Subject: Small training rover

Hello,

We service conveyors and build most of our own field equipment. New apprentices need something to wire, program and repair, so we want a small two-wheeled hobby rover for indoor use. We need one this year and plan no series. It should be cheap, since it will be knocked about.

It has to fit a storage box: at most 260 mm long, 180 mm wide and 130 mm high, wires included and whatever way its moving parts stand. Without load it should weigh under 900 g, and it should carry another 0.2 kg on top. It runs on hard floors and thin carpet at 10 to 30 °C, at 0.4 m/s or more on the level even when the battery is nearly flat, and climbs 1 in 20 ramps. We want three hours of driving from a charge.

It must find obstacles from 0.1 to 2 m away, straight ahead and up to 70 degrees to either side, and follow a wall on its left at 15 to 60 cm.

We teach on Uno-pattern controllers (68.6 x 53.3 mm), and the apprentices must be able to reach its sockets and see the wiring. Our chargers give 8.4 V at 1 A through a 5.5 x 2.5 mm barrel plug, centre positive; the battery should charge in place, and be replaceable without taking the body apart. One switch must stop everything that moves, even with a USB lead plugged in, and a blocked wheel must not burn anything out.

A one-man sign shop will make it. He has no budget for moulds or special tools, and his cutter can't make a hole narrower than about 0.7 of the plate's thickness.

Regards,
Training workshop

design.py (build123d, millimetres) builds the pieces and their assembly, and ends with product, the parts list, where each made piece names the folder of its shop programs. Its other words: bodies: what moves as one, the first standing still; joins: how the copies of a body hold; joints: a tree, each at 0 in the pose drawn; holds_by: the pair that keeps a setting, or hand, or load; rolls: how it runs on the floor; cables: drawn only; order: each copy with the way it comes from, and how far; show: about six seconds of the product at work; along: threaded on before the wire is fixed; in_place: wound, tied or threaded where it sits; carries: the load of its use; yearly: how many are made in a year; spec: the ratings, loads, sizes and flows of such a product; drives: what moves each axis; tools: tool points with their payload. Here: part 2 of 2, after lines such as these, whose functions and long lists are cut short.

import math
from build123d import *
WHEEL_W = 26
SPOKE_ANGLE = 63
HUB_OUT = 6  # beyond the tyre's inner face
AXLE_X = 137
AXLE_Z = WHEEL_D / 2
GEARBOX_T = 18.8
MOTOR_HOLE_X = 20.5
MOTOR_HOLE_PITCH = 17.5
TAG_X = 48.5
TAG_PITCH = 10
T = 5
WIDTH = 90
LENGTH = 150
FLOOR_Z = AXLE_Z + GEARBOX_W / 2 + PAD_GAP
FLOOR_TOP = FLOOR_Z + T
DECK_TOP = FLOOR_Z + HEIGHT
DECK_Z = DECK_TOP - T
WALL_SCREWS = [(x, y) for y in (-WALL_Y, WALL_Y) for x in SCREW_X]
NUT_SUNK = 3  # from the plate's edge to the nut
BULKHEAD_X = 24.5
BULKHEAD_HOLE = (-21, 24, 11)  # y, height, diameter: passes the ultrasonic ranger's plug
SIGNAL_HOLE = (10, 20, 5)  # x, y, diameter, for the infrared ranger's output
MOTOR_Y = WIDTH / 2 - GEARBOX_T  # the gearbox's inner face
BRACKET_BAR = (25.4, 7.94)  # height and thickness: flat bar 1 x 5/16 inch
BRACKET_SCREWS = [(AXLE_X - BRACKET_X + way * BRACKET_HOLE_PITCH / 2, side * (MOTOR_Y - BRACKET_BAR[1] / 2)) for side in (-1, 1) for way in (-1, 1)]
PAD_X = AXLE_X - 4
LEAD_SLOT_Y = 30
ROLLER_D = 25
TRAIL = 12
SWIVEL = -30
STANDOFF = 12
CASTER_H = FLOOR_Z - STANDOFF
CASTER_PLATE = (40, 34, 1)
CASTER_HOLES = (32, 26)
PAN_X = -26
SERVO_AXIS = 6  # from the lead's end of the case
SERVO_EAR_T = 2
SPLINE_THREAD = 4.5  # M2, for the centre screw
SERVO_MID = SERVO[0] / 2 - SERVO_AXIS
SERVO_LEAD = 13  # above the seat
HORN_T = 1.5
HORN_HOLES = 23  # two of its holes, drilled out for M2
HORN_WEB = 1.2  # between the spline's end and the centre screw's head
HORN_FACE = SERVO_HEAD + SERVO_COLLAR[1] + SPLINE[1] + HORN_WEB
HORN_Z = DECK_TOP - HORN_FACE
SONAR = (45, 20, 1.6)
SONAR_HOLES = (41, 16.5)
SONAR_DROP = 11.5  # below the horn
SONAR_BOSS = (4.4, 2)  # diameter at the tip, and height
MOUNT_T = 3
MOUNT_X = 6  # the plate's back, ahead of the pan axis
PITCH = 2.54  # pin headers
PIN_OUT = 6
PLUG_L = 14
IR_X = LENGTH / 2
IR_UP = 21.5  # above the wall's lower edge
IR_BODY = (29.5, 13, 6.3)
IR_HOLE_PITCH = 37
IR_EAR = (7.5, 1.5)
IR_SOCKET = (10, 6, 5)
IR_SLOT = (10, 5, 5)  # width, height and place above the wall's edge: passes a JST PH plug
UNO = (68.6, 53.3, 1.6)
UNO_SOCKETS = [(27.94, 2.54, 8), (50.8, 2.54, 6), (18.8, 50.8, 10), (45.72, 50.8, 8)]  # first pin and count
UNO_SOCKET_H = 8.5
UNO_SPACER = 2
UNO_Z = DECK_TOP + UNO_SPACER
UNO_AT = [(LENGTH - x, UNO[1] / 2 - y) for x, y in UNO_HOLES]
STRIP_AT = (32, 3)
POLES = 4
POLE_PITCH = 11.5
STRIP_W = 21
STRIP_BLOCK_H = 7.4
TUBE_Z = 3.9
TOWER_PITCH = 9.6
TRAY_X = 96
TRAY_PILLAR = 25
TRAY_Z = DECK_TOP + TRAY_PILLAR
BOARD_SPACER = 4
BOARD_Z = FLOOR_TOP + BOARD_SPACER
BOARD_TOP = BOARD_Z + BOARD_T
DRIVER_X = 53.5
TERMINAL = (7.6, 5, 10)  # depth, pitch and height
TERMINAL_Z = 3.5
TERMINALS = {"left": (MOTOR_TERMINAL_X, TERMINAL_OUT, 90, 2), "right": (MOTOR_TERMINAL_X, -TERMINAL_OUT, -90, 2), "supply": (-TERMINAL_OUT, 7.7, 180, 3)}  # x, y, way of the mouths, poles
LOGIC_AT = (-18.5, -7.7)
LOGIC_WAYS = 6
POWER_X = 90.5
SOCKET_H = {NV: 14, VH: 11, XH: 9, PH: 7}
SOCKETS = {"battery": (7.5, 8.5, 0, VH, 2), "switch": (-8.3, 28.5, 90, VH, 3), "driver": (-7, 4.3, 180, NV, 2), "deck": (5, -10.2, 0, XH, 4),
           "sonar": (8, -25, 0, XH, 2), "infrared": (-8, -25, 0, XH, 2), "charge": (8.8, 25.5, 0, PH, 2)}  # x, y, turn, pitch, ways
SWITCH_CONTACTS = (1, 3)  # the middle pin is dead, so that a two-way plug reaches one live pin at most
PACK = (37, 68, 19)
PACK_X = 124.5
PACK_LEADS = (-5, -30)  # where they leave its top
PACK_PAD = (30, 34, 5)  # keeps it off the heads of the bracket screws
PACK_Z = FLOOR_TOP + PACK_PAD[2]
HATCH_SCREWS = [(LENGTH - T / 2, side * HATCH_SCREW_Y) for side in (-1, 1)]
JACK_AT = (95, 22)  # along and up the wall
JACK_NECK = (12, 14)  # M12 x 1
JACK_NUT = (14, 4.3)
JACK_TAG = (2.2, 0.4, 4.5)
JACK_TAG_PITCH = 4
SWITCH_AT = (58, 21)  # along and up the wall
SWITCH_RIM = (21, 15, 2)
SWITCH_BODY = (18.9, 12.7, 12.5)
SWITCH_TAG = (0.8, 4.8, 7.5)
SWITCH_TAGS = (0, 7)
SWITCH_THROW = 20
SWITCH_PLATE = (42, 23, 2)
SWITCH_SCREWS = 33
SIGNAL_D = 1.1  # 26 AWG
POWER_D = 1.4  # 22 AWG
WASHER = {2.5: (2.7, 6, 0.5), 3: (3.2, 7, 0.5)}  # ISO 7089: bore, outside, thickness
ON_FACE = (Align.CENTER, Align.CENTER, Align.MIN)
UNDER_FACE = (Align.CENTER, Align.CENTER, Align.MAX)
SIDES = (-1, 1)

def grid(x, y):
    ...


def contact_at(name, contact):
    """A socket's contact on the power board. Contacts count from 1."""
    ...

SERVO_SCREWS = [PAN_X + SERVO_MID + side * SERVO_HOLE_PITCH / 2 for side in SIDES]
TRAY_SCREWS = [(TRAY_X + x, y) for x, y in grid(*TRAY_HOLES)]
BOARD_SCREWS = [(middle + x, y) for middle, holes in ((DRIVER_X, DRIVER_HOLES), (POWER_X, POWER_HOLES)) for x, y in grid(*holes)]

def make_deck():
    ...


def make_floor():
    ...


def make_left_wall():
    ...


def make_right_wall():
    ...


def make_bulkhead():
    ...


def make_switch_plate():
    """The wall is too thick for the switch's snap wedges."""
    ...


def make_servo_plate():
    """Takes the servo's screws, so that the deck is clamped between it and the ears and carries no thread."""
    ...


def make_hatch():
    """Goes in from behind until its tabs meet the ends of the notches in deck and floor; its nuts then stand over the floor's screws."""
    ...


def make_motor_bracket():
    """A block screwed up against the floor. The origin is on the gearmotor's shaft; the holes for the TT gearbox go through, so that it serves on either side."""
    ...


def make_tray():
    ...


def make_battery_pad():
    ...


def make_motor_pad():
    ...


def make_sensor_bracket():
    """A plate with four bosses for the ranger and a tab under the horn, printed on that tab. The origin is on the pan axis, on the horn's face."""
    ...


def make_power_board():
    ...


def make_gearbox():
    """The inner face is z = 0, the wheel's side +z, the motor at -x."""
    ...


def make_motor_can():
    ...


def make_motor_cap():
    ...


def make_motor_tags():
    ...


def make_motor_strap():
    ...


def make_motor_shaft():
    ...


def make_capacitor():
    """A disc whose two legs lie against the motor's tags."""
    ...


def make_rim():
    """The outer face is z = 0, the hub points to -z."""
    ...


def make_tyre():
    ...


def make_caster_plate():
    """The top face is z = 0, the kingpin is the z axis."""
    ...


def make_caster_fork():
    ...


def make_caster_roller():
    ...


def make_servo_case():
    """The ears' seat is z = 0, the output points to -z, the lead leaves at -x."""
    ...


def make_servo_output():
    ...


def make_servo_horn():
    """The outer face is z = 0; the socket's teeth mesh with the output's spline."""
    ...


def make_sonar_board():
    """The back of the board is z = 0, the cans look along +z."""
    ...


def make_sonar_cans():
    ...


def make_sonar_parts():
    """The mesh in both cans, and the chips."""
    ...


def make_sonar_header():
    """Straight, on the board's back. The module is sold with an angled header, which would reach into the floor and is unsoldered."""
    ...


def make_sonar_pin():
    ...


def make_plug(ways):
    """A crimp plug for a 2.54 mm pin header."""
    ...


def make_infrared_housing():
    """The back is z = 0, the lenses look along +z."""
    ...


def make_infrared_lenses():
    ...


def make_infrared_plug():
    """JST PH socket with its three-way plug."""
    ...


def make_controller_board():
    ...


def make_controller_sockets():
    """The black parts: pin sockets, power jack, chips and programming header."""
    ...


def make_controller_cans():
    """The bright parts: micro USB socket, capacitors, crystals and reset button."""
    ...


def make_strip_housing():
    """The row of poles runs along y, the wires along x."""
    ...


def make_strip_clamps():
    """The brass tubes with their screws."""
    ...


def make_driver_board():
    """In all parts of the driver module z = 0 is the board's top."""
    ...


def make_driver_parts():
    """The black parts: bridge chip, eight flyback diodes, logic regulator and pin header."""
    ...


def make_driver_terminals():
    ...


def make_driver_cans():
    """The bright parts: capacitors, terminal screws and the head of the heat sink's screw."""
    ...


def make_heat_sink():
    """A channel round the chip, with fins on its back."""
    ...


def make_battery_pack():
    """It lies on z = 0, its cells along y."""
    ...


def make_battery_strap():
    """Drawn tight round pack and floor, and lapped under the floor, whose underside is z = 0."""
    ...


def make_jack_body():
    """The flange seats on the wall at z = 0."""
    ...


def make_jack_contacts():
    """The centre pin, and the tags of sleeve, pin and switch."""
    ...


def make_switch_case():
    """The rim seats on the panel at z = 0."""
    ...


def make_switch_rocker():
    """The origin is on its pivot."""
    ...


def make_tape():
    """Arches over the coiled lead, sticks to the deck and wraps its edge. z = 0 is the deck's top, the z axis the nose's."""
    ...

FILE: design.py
# ---------------------------------------------------------------- fasteners

def shank(d, length):
    with BuildPart() as rod:
        Cylinder(d / 2, length, align=UNDER_FACE)
        chamfer(rod.edges().group_by(Axis.Z)[0], 0.1 * d)
    return rod.part


def make_button_screw(length):
    """ISO 7380 M3."""
    rod = shank(3, length)
    with BuildPart() as screw:
        with BuildSketch(Plane.XZ):
            with BuildLine():
                Polyline((1.3, 1.65), (0, 1.65), (0, 0), (2.85, 0), (2.85, 0.3))
                RadiusArc((2.85, 0.3), (1.3, 1.65), -3)
            make_face()
        revolve(axis=Axis.Z)
        add(rod)
        with BuildSketch(Plane.XY.offset(1.65)):
            RegularPolygon(1, 6, major_radius=False)
        extrude(amount=-1.1, mode=Mode.SUBTRACT)
    return screw.part


def make_pan_screw(d, length):
    """ISO 7045."""
    head, high, rod = {2: 4, 3: 5.6}[d], 0.8 * d, shank(d, length)
    with BuildPart() as screw:
        Cylinder(head / 2, high, align=ON_FACE)
        fillet(screw.edges().group_by(Axis.Z)[-1], high / 2)
        add(rod)
        with Locations((0, 0, high)):
            Box(d, d / 4, high, mode=Mode.SUBTRACT)
            Box(d / 4, d, high, mode=Mode.SUBTRACT)
    return screw.part


def make_tapping_screw(length):
    """2 mm, pan head, for plastics."""
    with BuildPart() as screw:
        Cylinder(1.9, 1.66, align=ON_FACE)
        fillet(screw.edges().group_by(Axis.Z)[-1], 0.7)
        Cylinder(1, length - 1.6, align=UNDER_FACE)
        with Locations((0, 0, -length)):
            Cone(0.2, 1, 1.6, align=ON_FACE)
        with Locations((0, 0, 1.66)):
            Box(2, 0.5, 1.6, mode=Mode.SUBTRACT)
            Box(0.5, 2, 1.6, mode=Mode.SUBTRACT)
    return screw.part


def make_cap_screw(length):
    """ISO 4762 M2.5."""
    rod = shank(2.5, length)
    with BuildPart() as screw:
        Cylinder(2.25, 2.5, align=ON_FACE)
        add(rod)
        with BuildSketch(Plane.XY.offset(2.5)):
            RegularPolygon(1, 6, major_radius=False)
        extrude(amount=-1.3, mode=Mode.SUBTRACT)
    return screw.part


def make_nut(d, flats, high):
    """Also a hexagon standoff. The flats face y."""
    with BuildPart() as nut:
        with BuildSketch():
            RegularPolygon(flats / 2, 6, major_radius=False)
            Circle(d / 2, mode=Mode.SUBTRACT)
        extrude(amount=high)
    return nut.part


def make_lock_nut(d, flats, hexagon, high):
    """ISO 10511, with a nylon ring in its collar."""
    body = make_nut(d, flats, hexagon)
    with BuildPart() as nut:
        Cone(0.5 * flats, 0.4 * flats, high, align=ON_FACE)
        Hole(d / 2)
        add(body)
    return nut.part


def make_washer(d):
    bore, outside, thick = WASHER[d]
    with BuildPart() as washer:
        Cylinder(outside / 2, thick, align=ON_FACE)
        Hole(bore / 2)
    return washer.part


# ---------------------------------------------------------------- places

def up(x, y, z, turn=0):
    return Location((x, y, z), (0, 0, turn))


def down(x, y, z, turn=0):
    return Location((x, y, z), (180, 0, turn))


def outward(x, side, y, z):
    """On the left (side -1) or right (1), with the piece's z pointing away from the centre line."""
    return Location((x, side * y, z), (-side * 90, 0, 0))


def facing(x, y, z, way):
    """With the piece's z along +x (way 1) or -x (-1), and its y upright."""
    return Location(Plane((x, y, z), x_dir=(0, way, 0), z_dir=(way, 0, 0)))


WHEEL_Y = WIDTH / 2 + 1.5 + HUB_OUT + WHEEL_W  # the wheel's outer face
MOTORS = [outward(AXLE_X, side, MOTOR_Y, AXLE_Z) for side in SIDES]
SHAFTS = [place * Rot(0, 0, SPOKE_ANGLE) for place in MOTORS]
WHEELS = [place * Pos(0, 0, WHEEL_Y - MOTOR_Y) for place in SHAFTS]
FORK = up(0, 0, CASTER_H, SWIVEL)
ROLLER = FORK * Location((TRAIL, 0, ROLLER_D / 2 - CASTER_H), (90, 0, 0))
SONAR_X = PAN_X - MOUNT_X - MOUNT_T - SONAR_BOSS[1]
SONAR_Z = HORN_Z - SONAR_DROP
SONAR_AT = facing(SONAR_X, 0, SONAR_Z, -1)
IR_Z = FLOOR_TOP + IR_UP
IR_AT = outward(IR_X, -1, WIDTH / 2, IR_Z)
CONTROLLER = up(LENGTH, UNO[1] / 2, UNO_Z, 180)
DRIVER = up(DRIVER_X, 0, BOARD_TOP, 180)
JACK = outward(JACK_AT[0], 1, WIDTH / 2, FLOOR_TOP + JACK_AT[1])
SWITCH_Z = FLOOR_TOP + SWITCH_AT[1]
SWITCH = outward(SWITCH_AT[0], 1, WIDTH / 2 - T, SWITCH_Z)
MOTOR_SCREWS = [(side, AXLE_Z + way * MOTOR_HOLE_PITCH / 2) for side in SIDES for way in SIDES]

if __name__ == "__main__":
    screw_12, screw_16, screw_6 = make_button_screw(12), make_button_screw(16), make_button_screw(6)
    nut_3, lock_nut_3, lock_nut_2 = make_nut(3, 5.5, 2.4), make_lock_nut(3, 5.5, 2.4, 4), make_lock_nut(2, 4, 1.6, 2.2)
    bracket, pad, rim, tyre = make_motor_bracket(), make_motor_pad(), make_rim(), make_tyre()

    assembly = Compound(children=[
        up(0, 0, FLOOR_Z) * make_floor(),  # Floor-1
        up(0, 0, DECK_Z) * make_deck(),  # Deck-1
        Location((0, T - WIDTH / 2, FLOOR_TOP), (90, 0, 0)) * make_left_wall(),  # Left wall-1
        Location((0, WIDTH / 2, FLOOR_TOP), (90, 0, 0)) * make_right_wall(),  # Right wall-1
        facing(BULKHEAD_X - T / 2, 0, FLOOR_TOP, 1) * make_bulkhead(),  # Bulkhead-1
        *[down(x, y, FLOOR_Z) * screw_12 for x, y in WALL_SCREWS + [(BULKHEAD_X, 0)]],  # Floor screw
        *[up(x, y, DECK_TOP) * screw_12 for x, y in WALL_SCREWS],  # Deck screw
        *[up(x, y, FLOOR_TOP + NUT_SUNK, 90) * nut_3 for x, y in WALL_SCREWS],  # Wall nut
        *[down(x, y, DECK_Z - NUT_SUNK, 90) * nut_3 for x, y in WALL_SCREWS],  # Wall nut
        up(BULKHEAD_X, 0, FLOOR_TOP + NUT_SUNK) * nut_3,  # Bulkhead nut-1

        *[Location((AXLE_X, y, AXLE_Z), (90, 0, 0)) * bracket for y in (BRACKET_BAR[1] - MOTOR_Y, MOTOR_Y)],  # Motor bracket
        *[up(x, y, FLOOR_TOP) * make_washer(3) for x, y in BRACKET_SCREWS],  # Bracket washer
        *[up(x, y, FLOOR_TOP + WASHER[3][2]) * screw_12 for x, y in BRACKET_SCREWS],  # Bracket screw
        *[down(PAD_X, side * (WIDTH - GEARBOX_T) / 2, FLOOR_Z) * pad for side in SIDES],  # Motor pad
        *[place * make_gearbox() for place in MOTORS],  # Gearbox
        *[place * make_motor_can() for place in MOTORS],  # Motor can
        *[place * make_motor_cap() for place in MOTORS],  # Motor cap
        *[place * make_motor_tags() for place in MOTORS],  # Motor tags
        *[place * make_motor_strap() for place in MOTORS],  # Motor strap
        *[place * make_motor_shaft() for place in SHAFTS],  # Motor shaft
        *[place * Pos(-TAG_X, 0, -1.3) * make_capacitor() for place in MOTORS],  # Capacitor
        *[outward(AXLE_X - MOTOR_HOLE_X, side, WIDTH / 2, z) * make_pan_screw(3, 25) for side, z in MOTOR_SCREWS],  # Motor screw
        *[place * rim for place in WHEELS],  # Rim
        *[place * tyre for place in WHEELS],  # Tyre

        up(0, 0, CASTER_H) * make_caster_plate(),  # Caster plate-1
        FORK * make_caster_fork(),  # Caster fork-1
        ROLLER * make_caster_roller(),  # Caster roller-1
        *[up(x, y, CASTER_H) * make_nut(3, 5.5, STANDOFF) for x, y in grid(*CASTER_HOLES)],  # Caster standoff
        *[up(x, y, FLOOR_TOP) * make_button_screw(10) for x, y in grid(*CASTER_HOLES)],  # Standoff screw
        *[down(x, y, CASTER_H - CASTER_PLATE[2]) * screw_6 for x, y in grid(*CASTER_HOLES)],  # Caster screw

        up(PAN_X, 0, DECK_TOP) * make_servo_case(),  # Servo case-1
        up(PAN_X, 0, DECK_TOP) * make_servo_output(),  # Servo output-1
        up(PAN_X, 0, HORN_Z) * make_servo_horn(),  # Servo horn-1
        *[up(x, 0, DECK_TOP + SERVO_EAR_T) * make_pan_screw(2, 10) for x in SERVO_SCREWS],  # Servo screw
        down(PAN_X + SERVO_MID, 0, DECK_Z) * make_servo_plate(),  # Servo plate-1
        down(PAN_X, 0, HORN_Z) * make_pan_screw(2, 5),  # Centre screw-1
        up(PAN_X, 0, HORN_Z) * make_sensor_bracket(),  # Sensor bracket-1
        *[down(PAN_X, side * HORN_HOLES / 2, HORN_Z - MOUNT_T) * make_pan_screw(2, 8) for side in SIDES],  # Horn screw
        *[up(PAN_X, side * HORN_HOLES / 2, HORN_Z + HORN_T) * lock_nut_2 for side in SIDES],  # Horn nut
        SONAR_AT * make_sonar_board(),  # Sonar board-1
        SONAR_AT * make_sonar_cans(),  # Sonar cans-1
        SONAR_AT * make_sonar_parts(),  # Sonar parts-1
        SONAR_AT * Pos(0, -SONAR_HOLES[1] / 2) * make_sonar_header(),  # Sonar header-1
        *[SONAR_AT * Pos((k - 1.5) * PITCH, -SONAR_HOLES[1] / 2) * make_sonar_pin() for k in range(4)],  # Sonar pin
        SONAR_AT * Pos(0, -SONAR_HOLES[1] / 2, -PITCH) * make_plug(4),  # Sonar plug-1
        *[SONAR_AT * Pos(x, y, SONAR[2]) * make_tapping_screw(8) for x, y in grid(*SONAR_HOLES)],  # Sonar screw

        IR_AT * make_infrared_housing(),  # Infrared housing-1
        IR_AT * make_infrared_lenses(),  # Infrared lenses-1
        IR_AT * make_infrared_plug(),  # Infrared plug-1
        *[IR_AT * Pos(side * IR_HOLE_PITCH / 2, 0, IR_EAR[1]) * screw_12 for side in SIDES],  # Infrared screw
        *[IR_AT * down(side * IR_HOLE_PITCH / 2, 0, -T) * lock_nut_3 for side in SIDES],  # Infrared nut

        CONTROLLER * make_controller_board(),  # Controller board-1
        CONTROLLER * make_controller_sockets(),  # Controller sockets-1
        CONTROLLER * make_controller_cans(),  # Controller cans-1
        *[up(x, y, DECK_TOP) * make_nut(2.5, 5, UNO_SPACER) for x, y in UNO_AT],  # Controller spacer
        *[up(x, y, UNO_Z + UNO[2]) * make_cap_screw(14) for x, y in UNO_AT],  # Controller screw
        *[down(x, y, DECK_Z) * make_washer(2.5) for x, y in UNO_AT],  # Controller washer
        *[down(x, y, DECK_Z - WASHER[2.5][2]) * make_lock_nut(2.5, 5, 2, 2.75) for x, y in UNO_AT],  # Controller nut
        up(*STRIP_AT, DECK_TOP) * make_strip_housing(),  # Terminal strip-1
        up(*STRIP_AT, DECK_TOP) * make_strip_clamps(),  # Terminal clamps-1
        *[up(STRIP_AT[0], STRIP_AT[1] + side * POLE_PITCH, DECK_TOP + STRIP_BLOCK_H) * screw_16 for side in SIDES],  # Strip screw
        *[down(STRIP_AT[0], STRIP_AT[1] + side * POLE_PITCH, DECK_Z, 90) * nut_3 for side in SIDES],  # Strip nut
        up(0, 0, DECK_TOP) * make_tape(),  # Tape-1
        *[up(x, y, DECK_TOP) * make_nut(3, 5.5, TRAY_PILLAR) for x, y in TRAY_SCREWS],  # Tray pillar
        *[down(x, y, DECK_Z) * make_button_screw(10) for x, y in TRAY_SCREWS],  # Pillar screw
        up(TRAY_X, 0, TRAY_Z) * make_tray(),  # Tray-1
        *[up(x, y, TRAY_Z + T) * make_button_screw(10) for x, y in TRAY_SCREWS],  # Tray screw

        up(POWER_X, 0, BOARD_Z) * make_power_board(),  # Power board-1
        DRIVER * make_driver_board(),  # Driver board-1
        DRIVER * make_driver_parts(),  # Driver parts-1
        DRIVER * make_driver_terminals(),  # Driver terminals-1
        DRIVER * make_driver_cans(),  # Driver cans-1
        DRIVER * make_heat_sink(),  # Heat sink-1
        DRIVER * down(*LOGIC_AT, PITCH, 90) * make_plug(LOGIC_WAYS),  # Logic plug-1
        *[up(x, y, FLOOR_TOP) * make_nut(3, 5.5, BOARD_SPACER) for x, y in BOARD_SCREWS],  # Board spacer
        *[up(x, y, BOARD_TOP) * screw_16 for x, y in BOARD_SCREWS],  # Board screw
        *[down(x, y, FLOOR_Z) * lock_nut_3 for x, y in BOARD_SCREWS],  # Board nut
        up(PACK_X, 0, FLOOR_TOP) * make_battery_pad(),  # Battery pad-1
        up(PACK_X, 0, PACK_Z) * make_battery_pack(),  # Battery pack-1
        up(PACK_X, 0, FLOOR_Z) * make_battery_strap(),  # Battery strap-1
        facing(LENGTH - T, 0, FLOOR_TOP, 1) * make_hatch(),  # Hatch-1
        *[up(x, y, FLOOR_TOP + NUT_SUNK) * nut_3 for x, y in HATCH_SCREWS],  # Hatch nut
        *[down(x, y, FLOOR_Z) * screw_12 for x, y in HATCH_SCREWS],  # Hatch screw
        JACK * make_jack_body(),  # Charging socket-1
        JACK * make_jack_contacts(),  # Charging contacts-1
        JACK * down(0, 0, -T, 90) * make_nut(JACK_NECK[0], *JACK_NUT),  # Charging nut-1

        SWITCH * Pos(0, 0, -SWITCH_PLATE[2]) * make_switch_plate(),  # Switch plate-1
        *[SWITCH * Pos(side * SWITCH_SCREWS / 2, 0, T) * screw_12 for side in SIDES],  # Switch screw
        *[SWITCH * down(side * SWITCH_SCREWS / 2, 0, -SWITCH_PLATE[2]) * lock_nut_3 for side in SIDES],  # Switch nut
        SWITCH * make_switch_case(),  # Switch case-1
        SWITCH * Location((0, 0, SWITCH_RIM[2] / 2), (0, -SWITCH_THROW / 2, 0)) * make_switch_rocker(),  # Switch rocker-1
    ])


# ---------------------------------------------------------------- product

def copies(name, last, first=1):
    return [f"{name}-{k}" for k in range(first, last + 1)]


def put(way, travel, *names):
    """A step of the assembly. A name without a number stands for its first copy."""
    return {"put": [n if n[-1].isdigit() or n[0] == "@" else n + "-1" for n in names], "from": way, "travel": travel}


def bought(name, material, finish, grams, **more):
    return {"bought": name, "material": material, "finish": finish, "grams": grams, **more}


def thread(male, d, pitch, start, end):
    return {"male": male, "d": d, "pitch": pitch, "from": start, "to": end}


ABOVE, BELOW, LEFT, RIGHT, AHEAD, BEHIND = [0, 0, 1], [0, 0, -1], [0, -1, 0], [0, 1, 0], [-1, 0, 0], [1, 0, 0]
WHITE = "#e9eaee plastic"
GEARMOTOR = "TT gear motor 1:48, 3-6 V, 200 rpm, 1.2 A stalled, strap on the flats"
WHEEL = "robot wheel 66 x 26 for a TT shaft"
CASTER = "swivel castor, top plate 40 x 34, 25 x 13 nylon, 10 kg"
MICRO_SERVO = "hobby servo 9 g, 22 x 12.2 x 29.5, 5 V 0.5 A, 0.15 N m"
RANGER = "ultrasonic sensor module HC-SR04, 5 V 15 mA"
HEADER = "header strip, four straight pins at 2.54 mm"
INFRARED = "infrared distance sensor Sharp GP2Y0A21, 5 V 30 mA"
ARDUINO = "controller module Arduino Uno pattern with micro USB, 5 V 50 mA"
BRIDGE = "motor driver module L298N, 43 x 43, two channels of 2 A"
STRIP = "terminal strip, 4 poles at 11.5 mm, 4 mm2, 32 A"
BATTERY = "lithium-ion battery pack 2S 18650, 7.4 V 2600 mAh, 37 x 68 x 19, with 5 A protection board, thermistor and keyed JST VH lead"
BARREL = "panel socket for a 5.5 x 2.5 barrel plug, M12 x 1 with nut, 24 V 5 A"
ROCKER = "snap-in rocker switch 21 x 15, plain rocker, on-off, 10 A"
MOTOR_PARTS = ("Gearbox", "Motor can", "Motor cap", "Motor tags", "Motor strap", "Motor shaft")


def wire(colour, d, first, points, last, on_head=0):
    """A wire through points, leaving along first and arriving along last. The first on_head points turn with the sensor."""
    points = [Vector(p) for p in points]
    chords = [(b - a).normalized() for a, b in zip(points, points[1:])]
    ways = [Vector(first), *(a + b for a, b in zip(chords, chords[1:])), Vector(last)]
    return {"d": d, "finish": f"{colour} plastic",
            "through": [["head" if k < on_head else "frame", [round(v, 2) for v in p], [round(v, 3) for v in way.normalized()]] for k, (p, way) in enumerate(zip(points, ways))]}


def on_deck(*points):
    return [(x, y, DECK_TOP + z) for x, y, z in points]


def in_box(*points):
    return [(x, y, FLOOR_TOP + z) for x, y, z in points]


def terminal(name, pole):
    """From inside a screw terminal of the driver out through its mouth. pole: pitches from the terminal's middle."""
    x, y, turn, _ = TERMINALS[name]
    return [tuple((DRIVER * Location((x, y), turn) * Pos(out, pole * TERMINAL[1], TERMINAL_Z)).position) for out in (0, TERMINAL[0] / 2 + 0.5)]


def socket(name, contact):
    """From inside a plug on the power board up out of it."""
    (x, y), pitch = contact_at(name, contact), SOCKETS[name][3]
    return [(POWER_X + x, y, BOARD_TOP + z) for z in (2, SOCKET_H[pitch])]


def logic(way):
    """From inside the driver's plug up out of it."""
    return [tuple((DRIVER * Pos(LOGIC_AT[0], LOGIC_AT[1] + ((LOGIC_WAYS - 1) / 2 - way) * PITCH, PITCH + PLUG_L + z)).position) for z in (-3, 0.5)]


def pole(number, side, offset=0):
    """From under a screw of the terminal strip out through its front (-1) or back (1)."""
    y = STRIP_AT[1] + (number - (POLES + 1) / 2) * POLE_PITCH + offset
    return on_deck(*[(STRIP_AT[0] + side * x, y, TUBE_Z) for x in (TOWER_PITCH / 2, STRIP_W / 2 + 0.5)])


def pin(row, number):
    """Down into a socket of the controller."""
    x, y, _ = UNO_SOCKETS[row]
    return [(LENGTH - x - number * PITCH, UNO[1] / 2 - y, UNO_Z + UNO[2] + UNO_SOCKET_H + z) for z in (0.5, -3.5)]


def lane(k, row, number):
    """Along the deck beside the controller, then up and over into its near sockets."""
    (x, y, z), end = pin(row, number)
    beside = [(x - ahead, -29 - 0.6 * k, 6.5 - 0.6 * k + lift) for ahead, lift in ((18, 0), (8, 0.8)) if x - ahead > 80]
    return [*on_deck((76, -20.5 - 1.1 * k, 6.5 - 0.7 * k), *beside), (x - 0.5, y - 9.5, z - 1), (x, y - 5, z + 5), (x, y, z), end]


def servo_wire(colour, k, tail):
    """One core of the servo's lead: round the case, in a coil under the tape, and on to the terminal strip."""
    coil = [(-30, -9.5, 12.5), (-18, -9, 7.5), (-7, -9, 4.6), (-1.5, -13, 3), (-7, -16.5, 1.9), (-22, -14.5, 1.8), (-33, -13.5, 1.8), (-37.5, -17.7, 1.8), (-33, -22, 1.8), (-20, -22.5, 1.8), (-5, -22.5, 1.8)]
    start = on_deck(*[(PAN_X - SERVO_AXIS + x, -k * SIGNAL_D, SERVO_LEAD) for x in (1, -0.5)], (-35.8 + 0.5 * k, -5, SERVO_LEAD + 0.8 * k))
    return wire(colour, SIGNAL_D, AHEAD, start + on_deck(*[(x, y, z + k * SIGNAL_D) for x, y, z in coil]) + tail, BEHIND)


def sonar_wire(colour, k, tail, last):
    """From the ranger's plug round a slack loop under the servo and through the front bulkhead."""
    y, z, lift = (1.5 - k) * PITCH, SONAR_Z - SONAR_HOLES[1] / 2, (k - 1.5) * SIGNAL_D
    back = SONAR_X + PITCH + PLUG_L
    loop = [(-13.5 - k / 2, -8, 2), (-19, -14, 4), (-26, -12, 6), (-27, -4, 8), (-21, 0, 10)]
    across, high = BULKHEAD_HOLE[0], BULKHEAD_HOLE[1] + lift
    bay = in_box((0, -1, high - 3), (9, across / 2, high - 1), (BULKHEAD_X - T, across, high), (BULKHEAD_X + T, across, high))
    return wire(colour, SIGNAL_D, BEHIND, [(back - 3, y, z), (back + 1, y, z), *[(a, b, z + c + lift) for a, b, c in loop], *bay, *tail], last, on_head=7)


def infrared_wire(colour, k, tail, last):
    """From under the ranger's plug in through the wall."""
    x, z = IR_X + 2 * k, FLOOR_TOP + IR_SLOT[2]
    plug = IR_Z - IR_BODY[1] / 2 - IR_SOCKET[1]
    return wire(colour, SIGNAL_D, BELOW, [(x, -WIDTH / 2 - 4, plug), (x, -WIDTH / 2, z - 0.4), (x, T - WIDTH / 2 - 0.5, z + 0.4), (x, -36.8, z + 5), *tail], last)


def motor_wire(colour, name, way):
    """From a terminal down through the floor to a tag on the motor's inner side."""
    side = 1 if name == "right" else -1
    inside, mouth = terminal(name, -side * way / 2)
    x, z = inside[0], AXLE_Z + way * TAG_PITCH / 2
    tag = (AXLE_X - TAG_X - 1, side * (MOTOR_Y - 0.8), z)
    under = [(x + 5, side * (LEAD_SLOT_Y + way), FLOOR_Z - 4.5), (tag[0] - 15, side * (MOTOR_Y + 1 + way), FLOOR_Z - 7 + 2 * way), (tag[0] - 4, tag[1], z)]
    return wire(colour, POWER_D, (0, side, 0), [inside, mouth, (x, side * LEAD_SLOT_Y, FLOOR_TOP + 2), (x, side * LEAD_SLOT_Y, FLOOR_Z + 1), *under, tag], BEHIND)


def battery_wire(colour, k):
    """The pack's own lead. It lies in a loop over the pack, which lets that be drawn out at the hatch before it is unplugged."""
    x, y, top = PACK_X + PACK_LEADS[0] + 2 * k, PACK_LEADS[1], PACK_PAD[2] + PACK[2]
    inside, mouth = socket("battery", k)
    loop = in_box((x, y, top - 1), (x, y + 6, top + 5), (x, 16, top + 5), (112, 24 + 2 * k, top + 5), (mouth[0] + 2, 18, top + 4))
    return wire(colour, POWER_D, ABOVE, [*loop, mouth, inside], BELOW)


def charge_wire(colour, k):
    """From the socket's pin (1) or sleeve (2) to the power board."""
    x, y, z = (JACK * Pos(0, (1 - k) * JACK_TAG_PITCH, 1 - JACK_NECK[1] - JACK_TAG[2])).position
    inside, mouth = socket("charge", k)
    return wire(colour, SIGNAL_D, LEFT, [(x, y, z), (x - 3.5, y - 10, z), (x + 1, y - 15, z), (x + 6.5, y - 11, z), (mouth[0], mouth[1] - 2, z - 3), mouth, inside], BELOW)


def switch_wire(k):
    x, y = SWITCH_AT[0] + SWITCH_TAGS[2 - k], WIDTH / 2 - T - SWITCH_BODY[2] - SWITCH_TAG[2] + 2
    inside, mouth = socket("switch", SWITCH_CONTACTS[k - 1])
    return wire(RED, POWER_D, ABOVE, [(x, y, SWITCH_Z + SWITCH_TAG[1] / 2), *in_box((x + 6, y + 2, 27 + 2 * k), (mouth[0] - 4, mouth[1] - 1, 24 + 3 * k)), mouth, inside], BELOW)


def supply_wire(colour, k):
    """From the power board to the driver's terminal."""
    inside, mouth = terminal("supply", k - 2)
    start = socket("driver", k)
    return wire(colour, POWER_D, ABOVE, [*start, *in_box((start[1][0], -1, 23), (81, mouth[1] + 1, 16)), mouth, inside], AHEAD)


def deck_wire(colour, d, contact, tail, last):
    """From the power board, past the driver's plug, to the hole in the deck."""
    start = socket("deck", contact)
    y, z = 2 * contact - 9, 25
    return wire(colour, d, ABOVE, [*start, *in_box((start[1][0] - 6, y - 3, z + contact / 2), (74, y - 1.5, z)), *tail], last)


RED, BLACK, PALE, YELLOW, GREEN, BLUE, PURPLE, BROWN = "#c62f3c", "#151515", "#ecece6", "#e0c828", "#58a53a", "#2f78b8", "#4d3a78", "#5a2a20"
LOGIC = [(GREEN, 1), (GREEN, 0), (PALE, 2), (PALE, 3), (BLUE, 5), (BLUE, 4)]  # D2 to D7: colour, and place in the plug (ENA, IN1 to IN4, ENB)

# Rails
#   7.4 V (8.4 full), 0.6 A running, 3 A for a moment: battery pack > J1 > fuse F1 (3 A) > Q1, which blocks a reversed pack > J2 > main switch > J2.
#     The switch is the stop: all three drives hang behind it, and USB reaches none of them.
#   Motors, 7.4 V, 0.45 A running, 0.8 A at the rated torque, 2.4 A stalled: switch > fuse F2 (holds 1 A, opens at 1.8) > J3 > motor driver > J3 > shunt R2.
#     The bridge drops 1.4 V or more, and the controller's pulses stay under 85%, which gives the motors 6 V at most.
#     The controller reads the shunt, and stops both wheels after a second above their rated current; one stalled wheel is enough for that.
#     The shunt is small, because it lifts the driver's ground above the controller's.
#   Controller, 7.1 V, 50 mA: switch > diode D2, which keeps USB power in the controller > J4 > its Vin pin. Nothing hangs on its 5V pin.
#   5 V, 0.15 A running, 0.55 A for seconds: switch > regulator U1 > J4 > strip poles 3 (plus) and 2 (ground) > servo 0.5 A;
#     J5 > ultrasonic ranger 15 mA; J6 > infrared ranger 30 mA.
#   Charging, from an 8.4 V 1 A lithium-ion wall charger: charging socket > J7 > diode D3 > F1 > pack. D3 blocks a reversed plug,
#     leaves the socket dead when it is empty, and ends the charge at 4.1 V a cell.
# Drives
#   left motor, 1.2 A stalled: driver channel A (2 A), left terminal; enable D3, direction D2 and D4.
#   right motor, 1.2 A stalled: driver channel B (2 A), right terminal; enable D6, direction D5 and D7.
#   pan servo, with its own driver and potentiometer: pulse D9 > strip pole 1.
# Sensors
#   ultrasonic ranger: trigger D8, echo A1. Infrared ranger: output > strip pole 4 > A0. Motor current, 0.05 V an ampere: J4 > A2, read against the controller's 1.1 V reference.
#   There are no brakes or encoders.
# Plugs of the 7.4 V rail, all of 10 A series: the pack's two-way VH at J1, the switch's three-way VH at J2, the driver's two-way NV at J3.
# The wires at J1 to J7 end in keyed JST plugs, which are left undrawn
CABLES = [
    *[lead(colour, k) for lead in (battery_wire, charge_wire, supply_wire) for colour, k in ((RED, 1), (BLACK, 2))], switch_wire(1), switch_wire(2),
    *[motor_wire(colour, name, way) for name in ("left", "right") for colour, way in ((RED, -1), (BLACK, 1))],
    *[wire(colour, SIGNAL_D, ABOVE, [*logic(way), *in_box((66.5, 1.8 * way - 3, 28.5)), *on_deck((58.5 - k % 2, 1.2 * way - 5, -2), (59.5 - k / 2, -3.5 - 1.6 * k, 6 - 0.4 * k), (66 - k, -11 - 1.6 * k, 6.5 - 0.6 * k)), *lane(k, 3, 5 - k)], BELOW)
      for k, (colour, way) in enumerate(LOGIC)],
    deck_wire(BLUE, SIGNAL_D, 1, [*in_box((60, -7, 25)), *on_deck((54, -4.5, -6), (54, -2, 4), (62, 0, 8), (76, 3, 8), (86, 12, 15), (93, 20, 17)), *pin(1, 2)], BELOW),
    deck_wire(PURPLE, POWER_D, 2, [*in_box((65, -2, 25.5)), *on_deck((61, 4, -6), (61.5, 4, 9), (55, 1, 13), (48, -1.5, 6)), *pole(2, 1, 0.7)[::-1]], AHEAD),
    deck_wire(BROWN, POWER_D, 3, [*in_box((63, 0, 24.5)), *on_deck((57.5, 6, -6), (57.5, 7, 6), (52.5, 8, 10), (46.5, 8.5, 5)), *pole(3, 1)[::-1]], AHEAD),
    deck_wire(RED, POWER_D, 4, [*in_box((61, -1, 24)), *on_deck((54, 5, -8), (52, 6, 1), (53, 11, 9), (62, 15, 14), (78, 19, 20.5), (95, 22, 21), (102, 24, 18.5)), *pin(0, 7)], BELOW),
    wire(GREEN, POWER_D, BEHIND, [*pole(2, 1, -0.7), *on_deck((50, -8, 6), (58, -21, 4)), *lane(8, 2, 3)], BELOW),
    wire(BLACK, POWER_D, AHEAD, [*pole(1, -1, -0.7), *on_deck((15.5, -20, 2.5), (21, -25, 1), (45, -25.5, 0.8), (62, -26, 0.9)), *lane(7, 2, 8)], BELOW),
    wire(YELLOW, SIGNAL_D, BEHIND, [*pole(4, 1), *on_deck((60, 26, 3.5), (80, 30.5, 3), (98, 32, 5), (104, 31.5, 12), (102, 27, 17)), *pin(1, 0)], BELOW),
    servo_wire(PALE, 1, [*on_deck((2.5, -16, 3), (7, -10, 3.4), (14, -11, 3.8)), *pole(1, -1, 0.7)[::-1]]),
    servo_wire(RED, 0, [*on_deck((4, -18, 1.7), (3, -6, 1.7), (8, 5.5, 2.5)), *pole(3, -1)[::-1]]),
    servo_wire(BLACK, -1, [*on_deck((6, -18.5, 0.7), (5, -8, 0.8), (10, -2.5, 3)), *pole(2, -1)[::-1]]),
    sonar_wire(BROWN, 0, [*in_box((60, -21, 24), (90, -21, 23)), *socket("sonar", 1)[::-1]], BELOW),
    sonar_wire(BLUE, 1, [*in_box((46, -19, 24)), *on_deck((52, -10, -13), (50.5, -2, -6), (50.5, -2, 3), (56, -4, 10), (62, -13, 7.5), (67, -22, 3.8)), *lane(6, 2, 9)], BELOW),
    sonar_wire(PALE, 2, [*in_box((46, -20.5, 25)), *on_deck((53.5, -9, -15), (50.5, 2, -6), (51, 3, 3), (57, 3.5, 8), (70, -6, 8), (84, -13, 9), (92, -3, 12), (96, 17, 16)), *pin(1, 1)], BELOW),
    sonar_wire(BLACK, 3, [*in_box((60, -22, 26), (92, -22, 25)), *socket("sonar", 2)[::-1]], BELOW),
    infrared_wire(RED, 1, [*in_box((77.5, -34, 18), (79.5, -29, 21)), *socket("infrared", 1)[::-1]], BELOW),

    infrared_wire(BLACK, 0, [*in_box((76, -35, 19), (80.5, -29, 23.5)), *socket("infrared", 2)[::-1]], BELOW),
    infrared_wire(YELLOW, -1, [*in_box((68, -32, 20), (48, -25, 25), (BULKHEAD_X + T, BULKHEAD_HOLE[0] + 2, BULKHEAD_HOLE[1] + 2), (BULKHEAD_X - T, BULKHEAD_HOLE[0] + 2, BULKHEAD_HOLE[1] + 2),
                                       (13, -10, 28), (11, 12, 27.5), (*SIGNAL_HOLE[:2], 34)),
                               *on_deck((*SIGNAL_HOLE[:2], -1), (14.5, 20.2, 3.7)), *pole(4, -1)[::-1]], BEHIND),
]

product = {
    "name": "Two-wheeled hobby rover",
    "yearly": 1,
    "pieces": {
        "Floor": {"folder": "floor", "material": "acrylic", "finish": WHITE},
        "Deck": {"folder": "deck", "material": "acrylic", "finish": "clear"},
        "Left wall": {"folder": "left_wall", "material": "acrylic", "finish": "clear"},
        "Right wall": {"folder": "right_wall", "material": "acrylic", "finish": "clear"},
        "Tray": {"folder": "tray", "material": "acrylic", "finish": "clear"},
        "Bulkhead": {"folder": "bulkhead", "material": "acrylic", "finish": WHITE},
        "Hatch": {"folder": "hatch", "material": "acrylic", "finish": WHITE},
        "Switch plate": {"folder": "switch_plate", "material": "acrylic", "finish": WHITE},
        "Motor bracket": {"folder": "motor_bracket", "material": "aluminium 6061-T6", "finish": "aluminium"},
        "Servo plate": {"folder": "servo_plate", "material": "aluminium 5052-H32", "finish": "aluminium"},
        "Motor pad": {"folder": "motor_pad", "material": "rubber", "finish": "black rubber"},
        "Battery pad": {"folder": "battery_pad", "material": "rubber", "finish": "black rubber"},
        "Sensor bracket": {"folder": "sensor_bracket", "material": "PETG", "finish": "#c98a1c plastic"},
        "Power board": {"folder": "power_board", "material": "FR4", "finish": "green plastic"},

        # A bought unit is drawn as a few solids, each gathering its parts of one kind; gears, balls and windings are left undrawn
        "Gearbox": bought(GEARMOTOR, "ABS", "#e3d020 plastic", 11),
        "Motor can": bought(GEARMOTOR, "steel", "zinc steel", 15.5),
        "Motor cap": bought(GEARMOTOR, "PA6", "#1d2350 plastic", 1.4),
        "Motor tags": bought(GEARMOTOR, "brass", "brass", 0.06),
        "Motor strap": bought(GEARMOTOR, "PC", "clear", 0.4, flexible=True),
        "Motor shaft": bought(GEARMOTOR, "acetal", "white plastic", 1),
        "Capacitor": bought("ceramic disc capacitor 100 nF 50 V", "ceramic", "#2f55c8 plastic", 0.2),
        "Rim": bought(WHEEL, "ABS", "#e3d020 plastic", 13),
        "Tyre": bought(WHEEL, "rubber", "black rubber", 19),
        "Caster plate": bought(CASTER, "steel", "zinc steel", 12),
        "Caster fork": bought(CASTER, "steel", "zinc steel", 12),
        "Caster roller": bought(CASTER, "PA6", "white plastic", 4),
        "Servo case": bought(MICRO_SERVO, "ABS", "black plastic", 8.3),
        "Servo output": bought(MICRO_SERVO, "acetal", "white plastic", 0.3, threads=[thread(False, 2, 0.4, [0, 0, HORN_WEB - HORN_FACE], [0, 0, HORN_WEB - HORN_FACE + SPLINE_THREAD])]),
        "Servo horn": bought(MICRO_SERVO, "PA6", "white plastic", 0.5),
        "Sonar board": bought(RANGER, "FR4", "#5d82ad plastic", 3),
        "Sonar cans": bought(RANGER, "aluminium", "aluminium", 4.5),
        "Sonar parts": bought(RANGER, "epoxy", "black plastic", 1),
        "Sonar header": bought(HEADER, "PBT", "black plastic", 0.08),
        "Sonar pin": bought(HEADER, "brass", "brass", 0.04),
        "Sonar plug": bought("crimp plug 1x4, 2.54 mm pitch", "PA6", "black plastic", 0.6),
        "Infrared housing": bought(INFRARED, "ABS", "black plastic", 3),
        "Infrared lenses": bought(INFRARED, "acrylic", "#2a1218 plastic", 0.2),
        "Infrared plug": bought(INFRARED, "PA6", "white plastic", 0.4),
        "Controller board": bought(ARDUINO, "FR4", "#174a80 plastic", 11),
        "Controller sockets": bought(ARDUINO, "PBT", "black plastic", 8),
        "Controller cans": bought(ARDUINO, "steel", "nickel", 6),
        "Terminal strip": bought(STRIP, "PA6", "#f1f0e6 plastic", 6.5),
        "Terminal clamps": bought(STRIP, "brass", "nickel", 10),
        "Driver board": bought(BRIDGE, "FR4", "#c8352a plastic", 5.5),
        "Driver parts": bought(BRIDGE, "epoxy", "black plastic", 6.5),
        "Driver terminals": bought(BRIDGE, "PA6", "#1f4fb0 plastic", 3),
        "Driver cans": bought(BRIDGE, "aluminium", "aluminium", 3),
        "Heat sink": bought(BRIDGE, "aluminium", "black anodised aluminium", 7),
        "Logic plug": bought("crimp plug 1x6, 2.54 mm pitch", "PA6", "black plastic", 0.9),
        "Battery pack": bought(BATTERY, "steel", "#2a5fb0 plastic", 98),
        "Battery strap": bought("hook-and-loop strap 16 x 160", "fabric", "black fabric", 2),
        "Charging socket": bought(BARREL, "PA6", "black plastic", 2, threads=[thread(True, JACK_NECK[0], 1, [0, 0, -JACK_NECK[1]], [0, 0, 0])]),
        "Charging contacts": bought(BARREL, "brass", "nickel", 0.55),
        "Charging nut": bought(BARREL, "brass", "nickel", 2, threads=[thread(False, JACK_NECK[0], 1, [0, 0, 0], [0, 0, JACK_NUT[1]])]),
        "Switch case": bought(ROCKER, "PA6", "black plastic", 3),
        "Switch rocker": bought(ROCKER, "PA6", "black plastic", 1),
        "Tape": bought("adhesive tape, white PVC, 15 wide", "PVC", "#f3f1ea plastic", 0.2, flexible=True),

        "Caster standoff": bought("brass pillar M3 x 12, tapped through", "brass", "brass", 2.1, threads=[thread(False, 3, 0.5, [0, 0, 0], [0, 0, STANDOFF])]),
        "Tray pillar": bought("brass pillar M3 x 25, tapped through", "brass", "brass", 4.4, threads=[thread(False, 3, 0.5, [0, 0, 0], [0, 0, TRAY_PILLAR])]),
        "Controller spacer": {"bought": "ISO4032 M2.5", "material": "PA6", "finish": "white plastic"},
        "Board spacer": bought("nylon pillar M3 x 4, tapped through", "PA6", "white plastic", 0.09, threads=[thread(False, 3, 0.5, [0, 0, 0], [0, 0, BOARD_SPACER])]),
        **{f"{use} screw": {"bought": size, "finish": "zinc steel"} for size, uses in {
            "ISO7380 M3x6": ("Caster",), "ISO7380 M3x10": ("Standoff", "Pillar", "Tray"), "ISO7380 M3x12": ("Floor", "Deck", "Bracket", "Infrared", "Hatch", "Switch"), "ISO7380 M3x16": ("Strip", "Board"),
            "ISO7045 M3x25": ("Motor",), "ISO4762 M2.5x14": ("Controller",), "ISO7045 M2x5": ("Centre",), "ISO7045 M2x8": ("Horn",), "ISO7045 M2x10": ("Servo",), "TAPPING 2x8": ("Sonar",)}.items() for use in uses},
        **{f"{use} nut": {"bought": size} for size, uses in {
            "ISO4032 M3": ("Wall", "Bulkhead", "Hatch", "Strip"), "ISO10511 M3": ("Infrared", "Board", "Switch"), "ISO10511 M2.5": ("Controller",), "ISO10511 M2": ("Horn",)}.items() for use in uses},
        **{f"{use} washer": {"bought": f"ISO7089 M{d}"} for use, d in (("Bracket", 3), ("Controller", 2.5))},
    },
    "bodies": {
        "frame": ["Floor-1"],
        "left wheel": ["Motor shaft-1", "Rim-1", "Tyre-1"],
        "right wheel": ["Motor shaft-2", "Rim-2", "Tyre-2"],
        "caster fork": ["Caster fork-1"],
        "caster roller": ["Caster roller-1"],
        "head": ["Servo output-1", "Servo horn-1", "Centre screw-1", "Sensor bracket-1", "Sonar board-1", "Sonar cans-1", "Sonar parts-1", "Sonar header-1", "Sonar plug-1",
                 *copies("Sonar pin", 4), *copies("Horn screw", 2), *copies("Horn nut", 2), *copies("Sonar screw", 4)],
        "switch rocker": ["Switch rocker-1"],
    },
    "joins": [
        *[[f"Rim-{k}", f"Motor shaft-{k}", "press"] for k in (1, 2)],  # pushed on as sold; the flats carry the torque
        *[[pad, "Floor-1", "glue"] for pad in (*copies("Motor pad", 2), "Battery pad-1")],
        *[[f"Capacitor-{k}", f"Motor tags-{k}", "solder"] for k in (1, 2)],
        *[[contact, "Sonar board-1", "solder"] for contact in copies("Sonar pin", 4)],
        *[["Battery strap-1", held, "tie"] for held in ("Battery pack-1", "Floor-1")],
        ["Switch case-1", "Switch plate-1", "snap"],
        ["Logic plug-1", "Driver parts-1", "press"],  # spring contacts grip the pins
        *[["Sonar plug-1", contact, "press"] for contact in copies("Sonar pin", 4)],  # spring contacts grip the pins
        ["Tape-1", "Deck-1", "glue"],
    ],
    "joints": [
        *[{"name": name, "type": "hinge", "on": "frame", "moves": name, "at": [AXLE_X, side * WIDTH / 2, AXLE_Z], "axis": LEFT} for name, side in zip(("left wheel", "right wheel"), SIDES)],
        {"name": "caster swivel", "type": "hinge", "on": "frame", "moves": "caster fork", "at": [0, 0, CASTER_H], "axis": ABOVE},
        {"name": "caster roller", "type": "hinge", "on": "caster fork", "moves": "caster roller", "at": list(ROLLER.position), "axis": list(Plane(ROLLER).z_dir)},
        {"name": "pan", "type": "hinge", "on": "frame", "moves": "head", "at": [PAN_X, 0, HORN_Z], "axis": ABOVE, "range": [-90, 90]},
        {"name": "main switch", "type": "hinge", "on": "frame", "moves": "switch rocker", "at": [SWITCH_AT[0], WIDTH / 2 - T + SWITCH_RIM[2] / 2, SWITCH_Z], "axis": BELOW,
         "range": [0, SWITCH_THROW], "holds_by": ["Switch rocker-1", "Switch case-1"]},  # by its own over-centre spring
    ],
    "drives": [
        *[{"joint": name, "by": [f"Gearbox-{k}", f"Motor shaft-{k}"], "rated": 0.02, "peak": 0.08, "speed": 1200} for k, name in ((1, "left wheel"), (2, "right wheel"))],
        {"joint": "pan", "by": ["Servo case-1", "Servo output-1"], "rated": 0.05, "peak": 0.15, "speed": 500},
    ],
    "rolls": {"along": AHEAD, "wheels": [["left wheel", "Tyre-1"], ["right wheel", "Tyre-2"], ["caster roller", "Caster roller-1"]]},
    "tools": [{"on": "Tray-1", "at": [TRAY_X, 0, TRAY_Z + T], "payload_kg": 0.2}],
    "carries": [{"on": ["Tray-1"], "newtons": 2}],
    "cables": CABLES,
    # Torques, which keep the plastics under 15 MPa: M3 0.15 N m (0.25 on the bracket washers, 0.13 on holes of 3.6 mm), M2.5 0.06 N m, M2 and the ranger's screws 0.04 N m.
    # Each board gets its screws and tapped spacers first, and drops into its holes on these four studs. Each T-slot nut goes in just before its screw.
    "order": [
        {"put": ["Floor-1"]},
        put(ABOVE, 15, "Bulkhead"),
        put(AHEAD, 10, "Bulkhead nut"),
        put(BELOW, 20, "Floor screw-5"),
        put(BELOW, 15, *copies("Caster standoff", 4)),
        put(ABOVE, 50, *copies("Standoff screw", 4)),
        put(BELOW, 20, "Caster plate", "Caster fork", "Caster roller"),
        *[{"put": [f"Caster screw-{k}"], "path": [[0, 0, -6.3], [0, y, 0]]} for k, (x, y) in enumerate(grid(*CASTER_HOLES), 1)],
        {"group": "driver", "steps": [
            {"put": [f"{part}-1" for part in ("Driver board", "Driver parts", "Driver terminals", "Driver cans", "Heat sink")]},
            put(ABOVE, 40, *copies("Board screw", 4)),
            put(BELOW, 20, *copies("Board spacer", 4))]},
        {"group": "power board", "steps": [
            {"put": ["Power board-1"]},
            put(ABOVE, 30, *copies("Board screw", 8, 5)),
            put(BELOW, 20, *copies("Board spacer", 8, 5))]},
        put(ABOVE, 55, "@driver"),
        put(ABOVE, 55, "@power board"),
        put(BELOW, 15, *copies("Board nut", 8)),
        put(ABOVE, 40, "Logic plug"),
        put(BELOW, 30, *copies("Motor bracket", 2)),
        put(ABOVE, 10, *copies("Bracket washer", 4)),
        put(ABOVE, 20, *copies("Bracket screw", 4)),
        {"group": "left wall", "steps": [
            {"put": ["Left wall-1"]},
            put(LEFT, 20, "Infrared housing", "Infrared lenses", "Infrared plug"),
            put(LEFT, 25, *copies("Infrared screw", 2)),
            put(RIGHT, 10, *copies("Infrared nut", 2))]},
        {"group": "right wall", "steps": [
            {"put": ["Right wall-1"]},
            put(RIGHT, 25, "Charging socket", "Charging contacts"),
            put(LEFT, 20, "Charging nut"),
            put(LEFT, 10, "Switch plate"),
            put(RIGHT, 20, *copies("Switch screw", 2)),
            put(LEFT, 10, *copies("Switch nut", 2)),
            put(RIGHT, 30, "Switch case", "Switch rocker")]},
        *[step for k, name, outer in ((2, "@left wall", LEFT), (4, "@right wall", RIGHT)) for step in (
            put(ABOVE, 50, name),
            put(outer, 10, *copies("Wall nut", k, k - 1)),
            put(BELOW, 20, *copies("Floor screw", k, k - 1)))],
        put(BELOW, 30, *copies("Motor pad", 2)),
        *[step for k, outer, inner in ((1, LEFT, RIGHT), (2, RIGHT, LEFT)) for step in (
            {"group": f"motor {k}", "steps": [{"put": [f"{part}-{k}" for part in MOTOR_PARTS]}, put(inner, 10, f"Capacitor-{k}")]},
            put(outer, 40, f"@motor {k}"),
            put(outer, 35, *copies("Motor screw", 2 * k, 2 * k - 1)))],
        put(ABOVE, 45, "Battery pad"),
        put(ABOVE, 40, "Battery pack"),
        {"put": ["Battery strap-1"], "in_place": "tied"},  # then all plugs go onto the power board, from above, while the box is open
        {"group": "deck", "steps": [
            {"put": ["Deck-1"]},
            put(ABOVE, 25, "Servo case", "Servo output"),
            put(BELOW, 20, "Servo plate"),  # located by the servo's case
            put(ABOVE, 30, *copies("Servo screw", 2)),
            put(ABOVE, 10, "Terminal strip", "Terminal clamps"),
            put(ABOVE, 30, *copies("Strip screw", 2)),
            put(BELOW, 10, *copies("Strip nut", 2)),
            put(ABOVE, 15, *copies("Tray pillar", 4)),
            put(BELOW, 20, *copies("Pillar screw", 4)),
            {"group": "controller", "steps": [
                {"put": ["Controller board-1", "Controller sockets-1", "Controller cans-1"]},
                put(ABOVE, 25, *copies("Controller screw", 4)),
                put(BELOW, 15, *copies("Controller spacer", 4))]},
            put(ABOVE, 30, "@controller"),
            put(BELOW, 10, *copies("Controller washer", 4)),
            put(BELOW, 10, *copies("Controller nut", 4)),
            {"group": "head", "steps": [
                {"put": ["Sensor bracket-1"]},
                put(ABOVE, 10, "Servo horn"),
                put(BELOW, 30, *copies("Horn screw", 2)),
                put(ABOVE, 10, *copies("Horn nut", 2)),
                {"group": "ranger", "steps": [{"put": ["Sonar board-1", "Sonar cans-1", "Sonar parts-1"]}, put(BEHIND, 10, "Sonar header", *copies("Sonar pin", 4))]},
                put(AHEAD, 20, "@ranger"),
                put(AHEAD, 25, *copies("Sonar screw", 4))]},
            put(BELOW, 15, "@head"),  # with the servo at its middle
            put(BELOW, 30, "Centre screw")]},
        put(ABOVE, 50, "@deck"),  # the wires are fed up through its holes, and plugged on top afterwards
        put(LEFT, 10, *copies("Wall nut", 6, 5)),
        put(RIGHT, 10, *copies("Wall nut", 8, 7)),
        put(ABOVE, 20, *copies("Deck screw", 4)),
        {"put": ["Sonar plug-1"], "path": [[PIN_OUT + 2, 0, 0], [0, -WIDTH / 2 - 10, 0]]},  # through the open side of the bay
        put(ABOVE, 20, "Tape"),
        put(BEHIND, 15, "Hatch"),
        put(BEHIND, 10, *copies("Hatch nut", 2)),
        put(BELOW, 35, *copies("Hatch screw", 2)),
        put(LEFT, 20, "Rim-1", "Tyre-1"),
        put(RIGHT, 20, "Rim-2", "Tyre-2"),
        put(ABOVE, 30, "Tray"),
        put(ABOVE, 20, *copies("Tray screw", 4)),
    ],
    "show": [
        {"move": {"main switch": SWITCH_THROW}, "seconds": 0.3},
        {"move": {"roll": 250, "caster swivel": -SWIVEL}, "seconds": 1.5},
        {"move": {"roll": 150, "caster swivel": 180 - SWIVEL}, "seconds": 0.8},
        {"move": {"pan": 70}, "seconds": 0.6},
        {"move": {"pan": -70}, "seconds": 1},
        {"move": {"pan": 0}, "seconds": 0.5},
        {"move": {"roll": 350, "caster swivel": 360 - SWIVEL}, "seconds": 1.4},
    ],
    "spec": {"grams": 844, "volts": 7.4,
             "loads": [{"on": "Gearbox-1", "newtons": 50, "way": RIGHT, "at": [AXLE_X, -WIDTH / 2, AXLE_Z]}]},  # pressing a wheel on
}
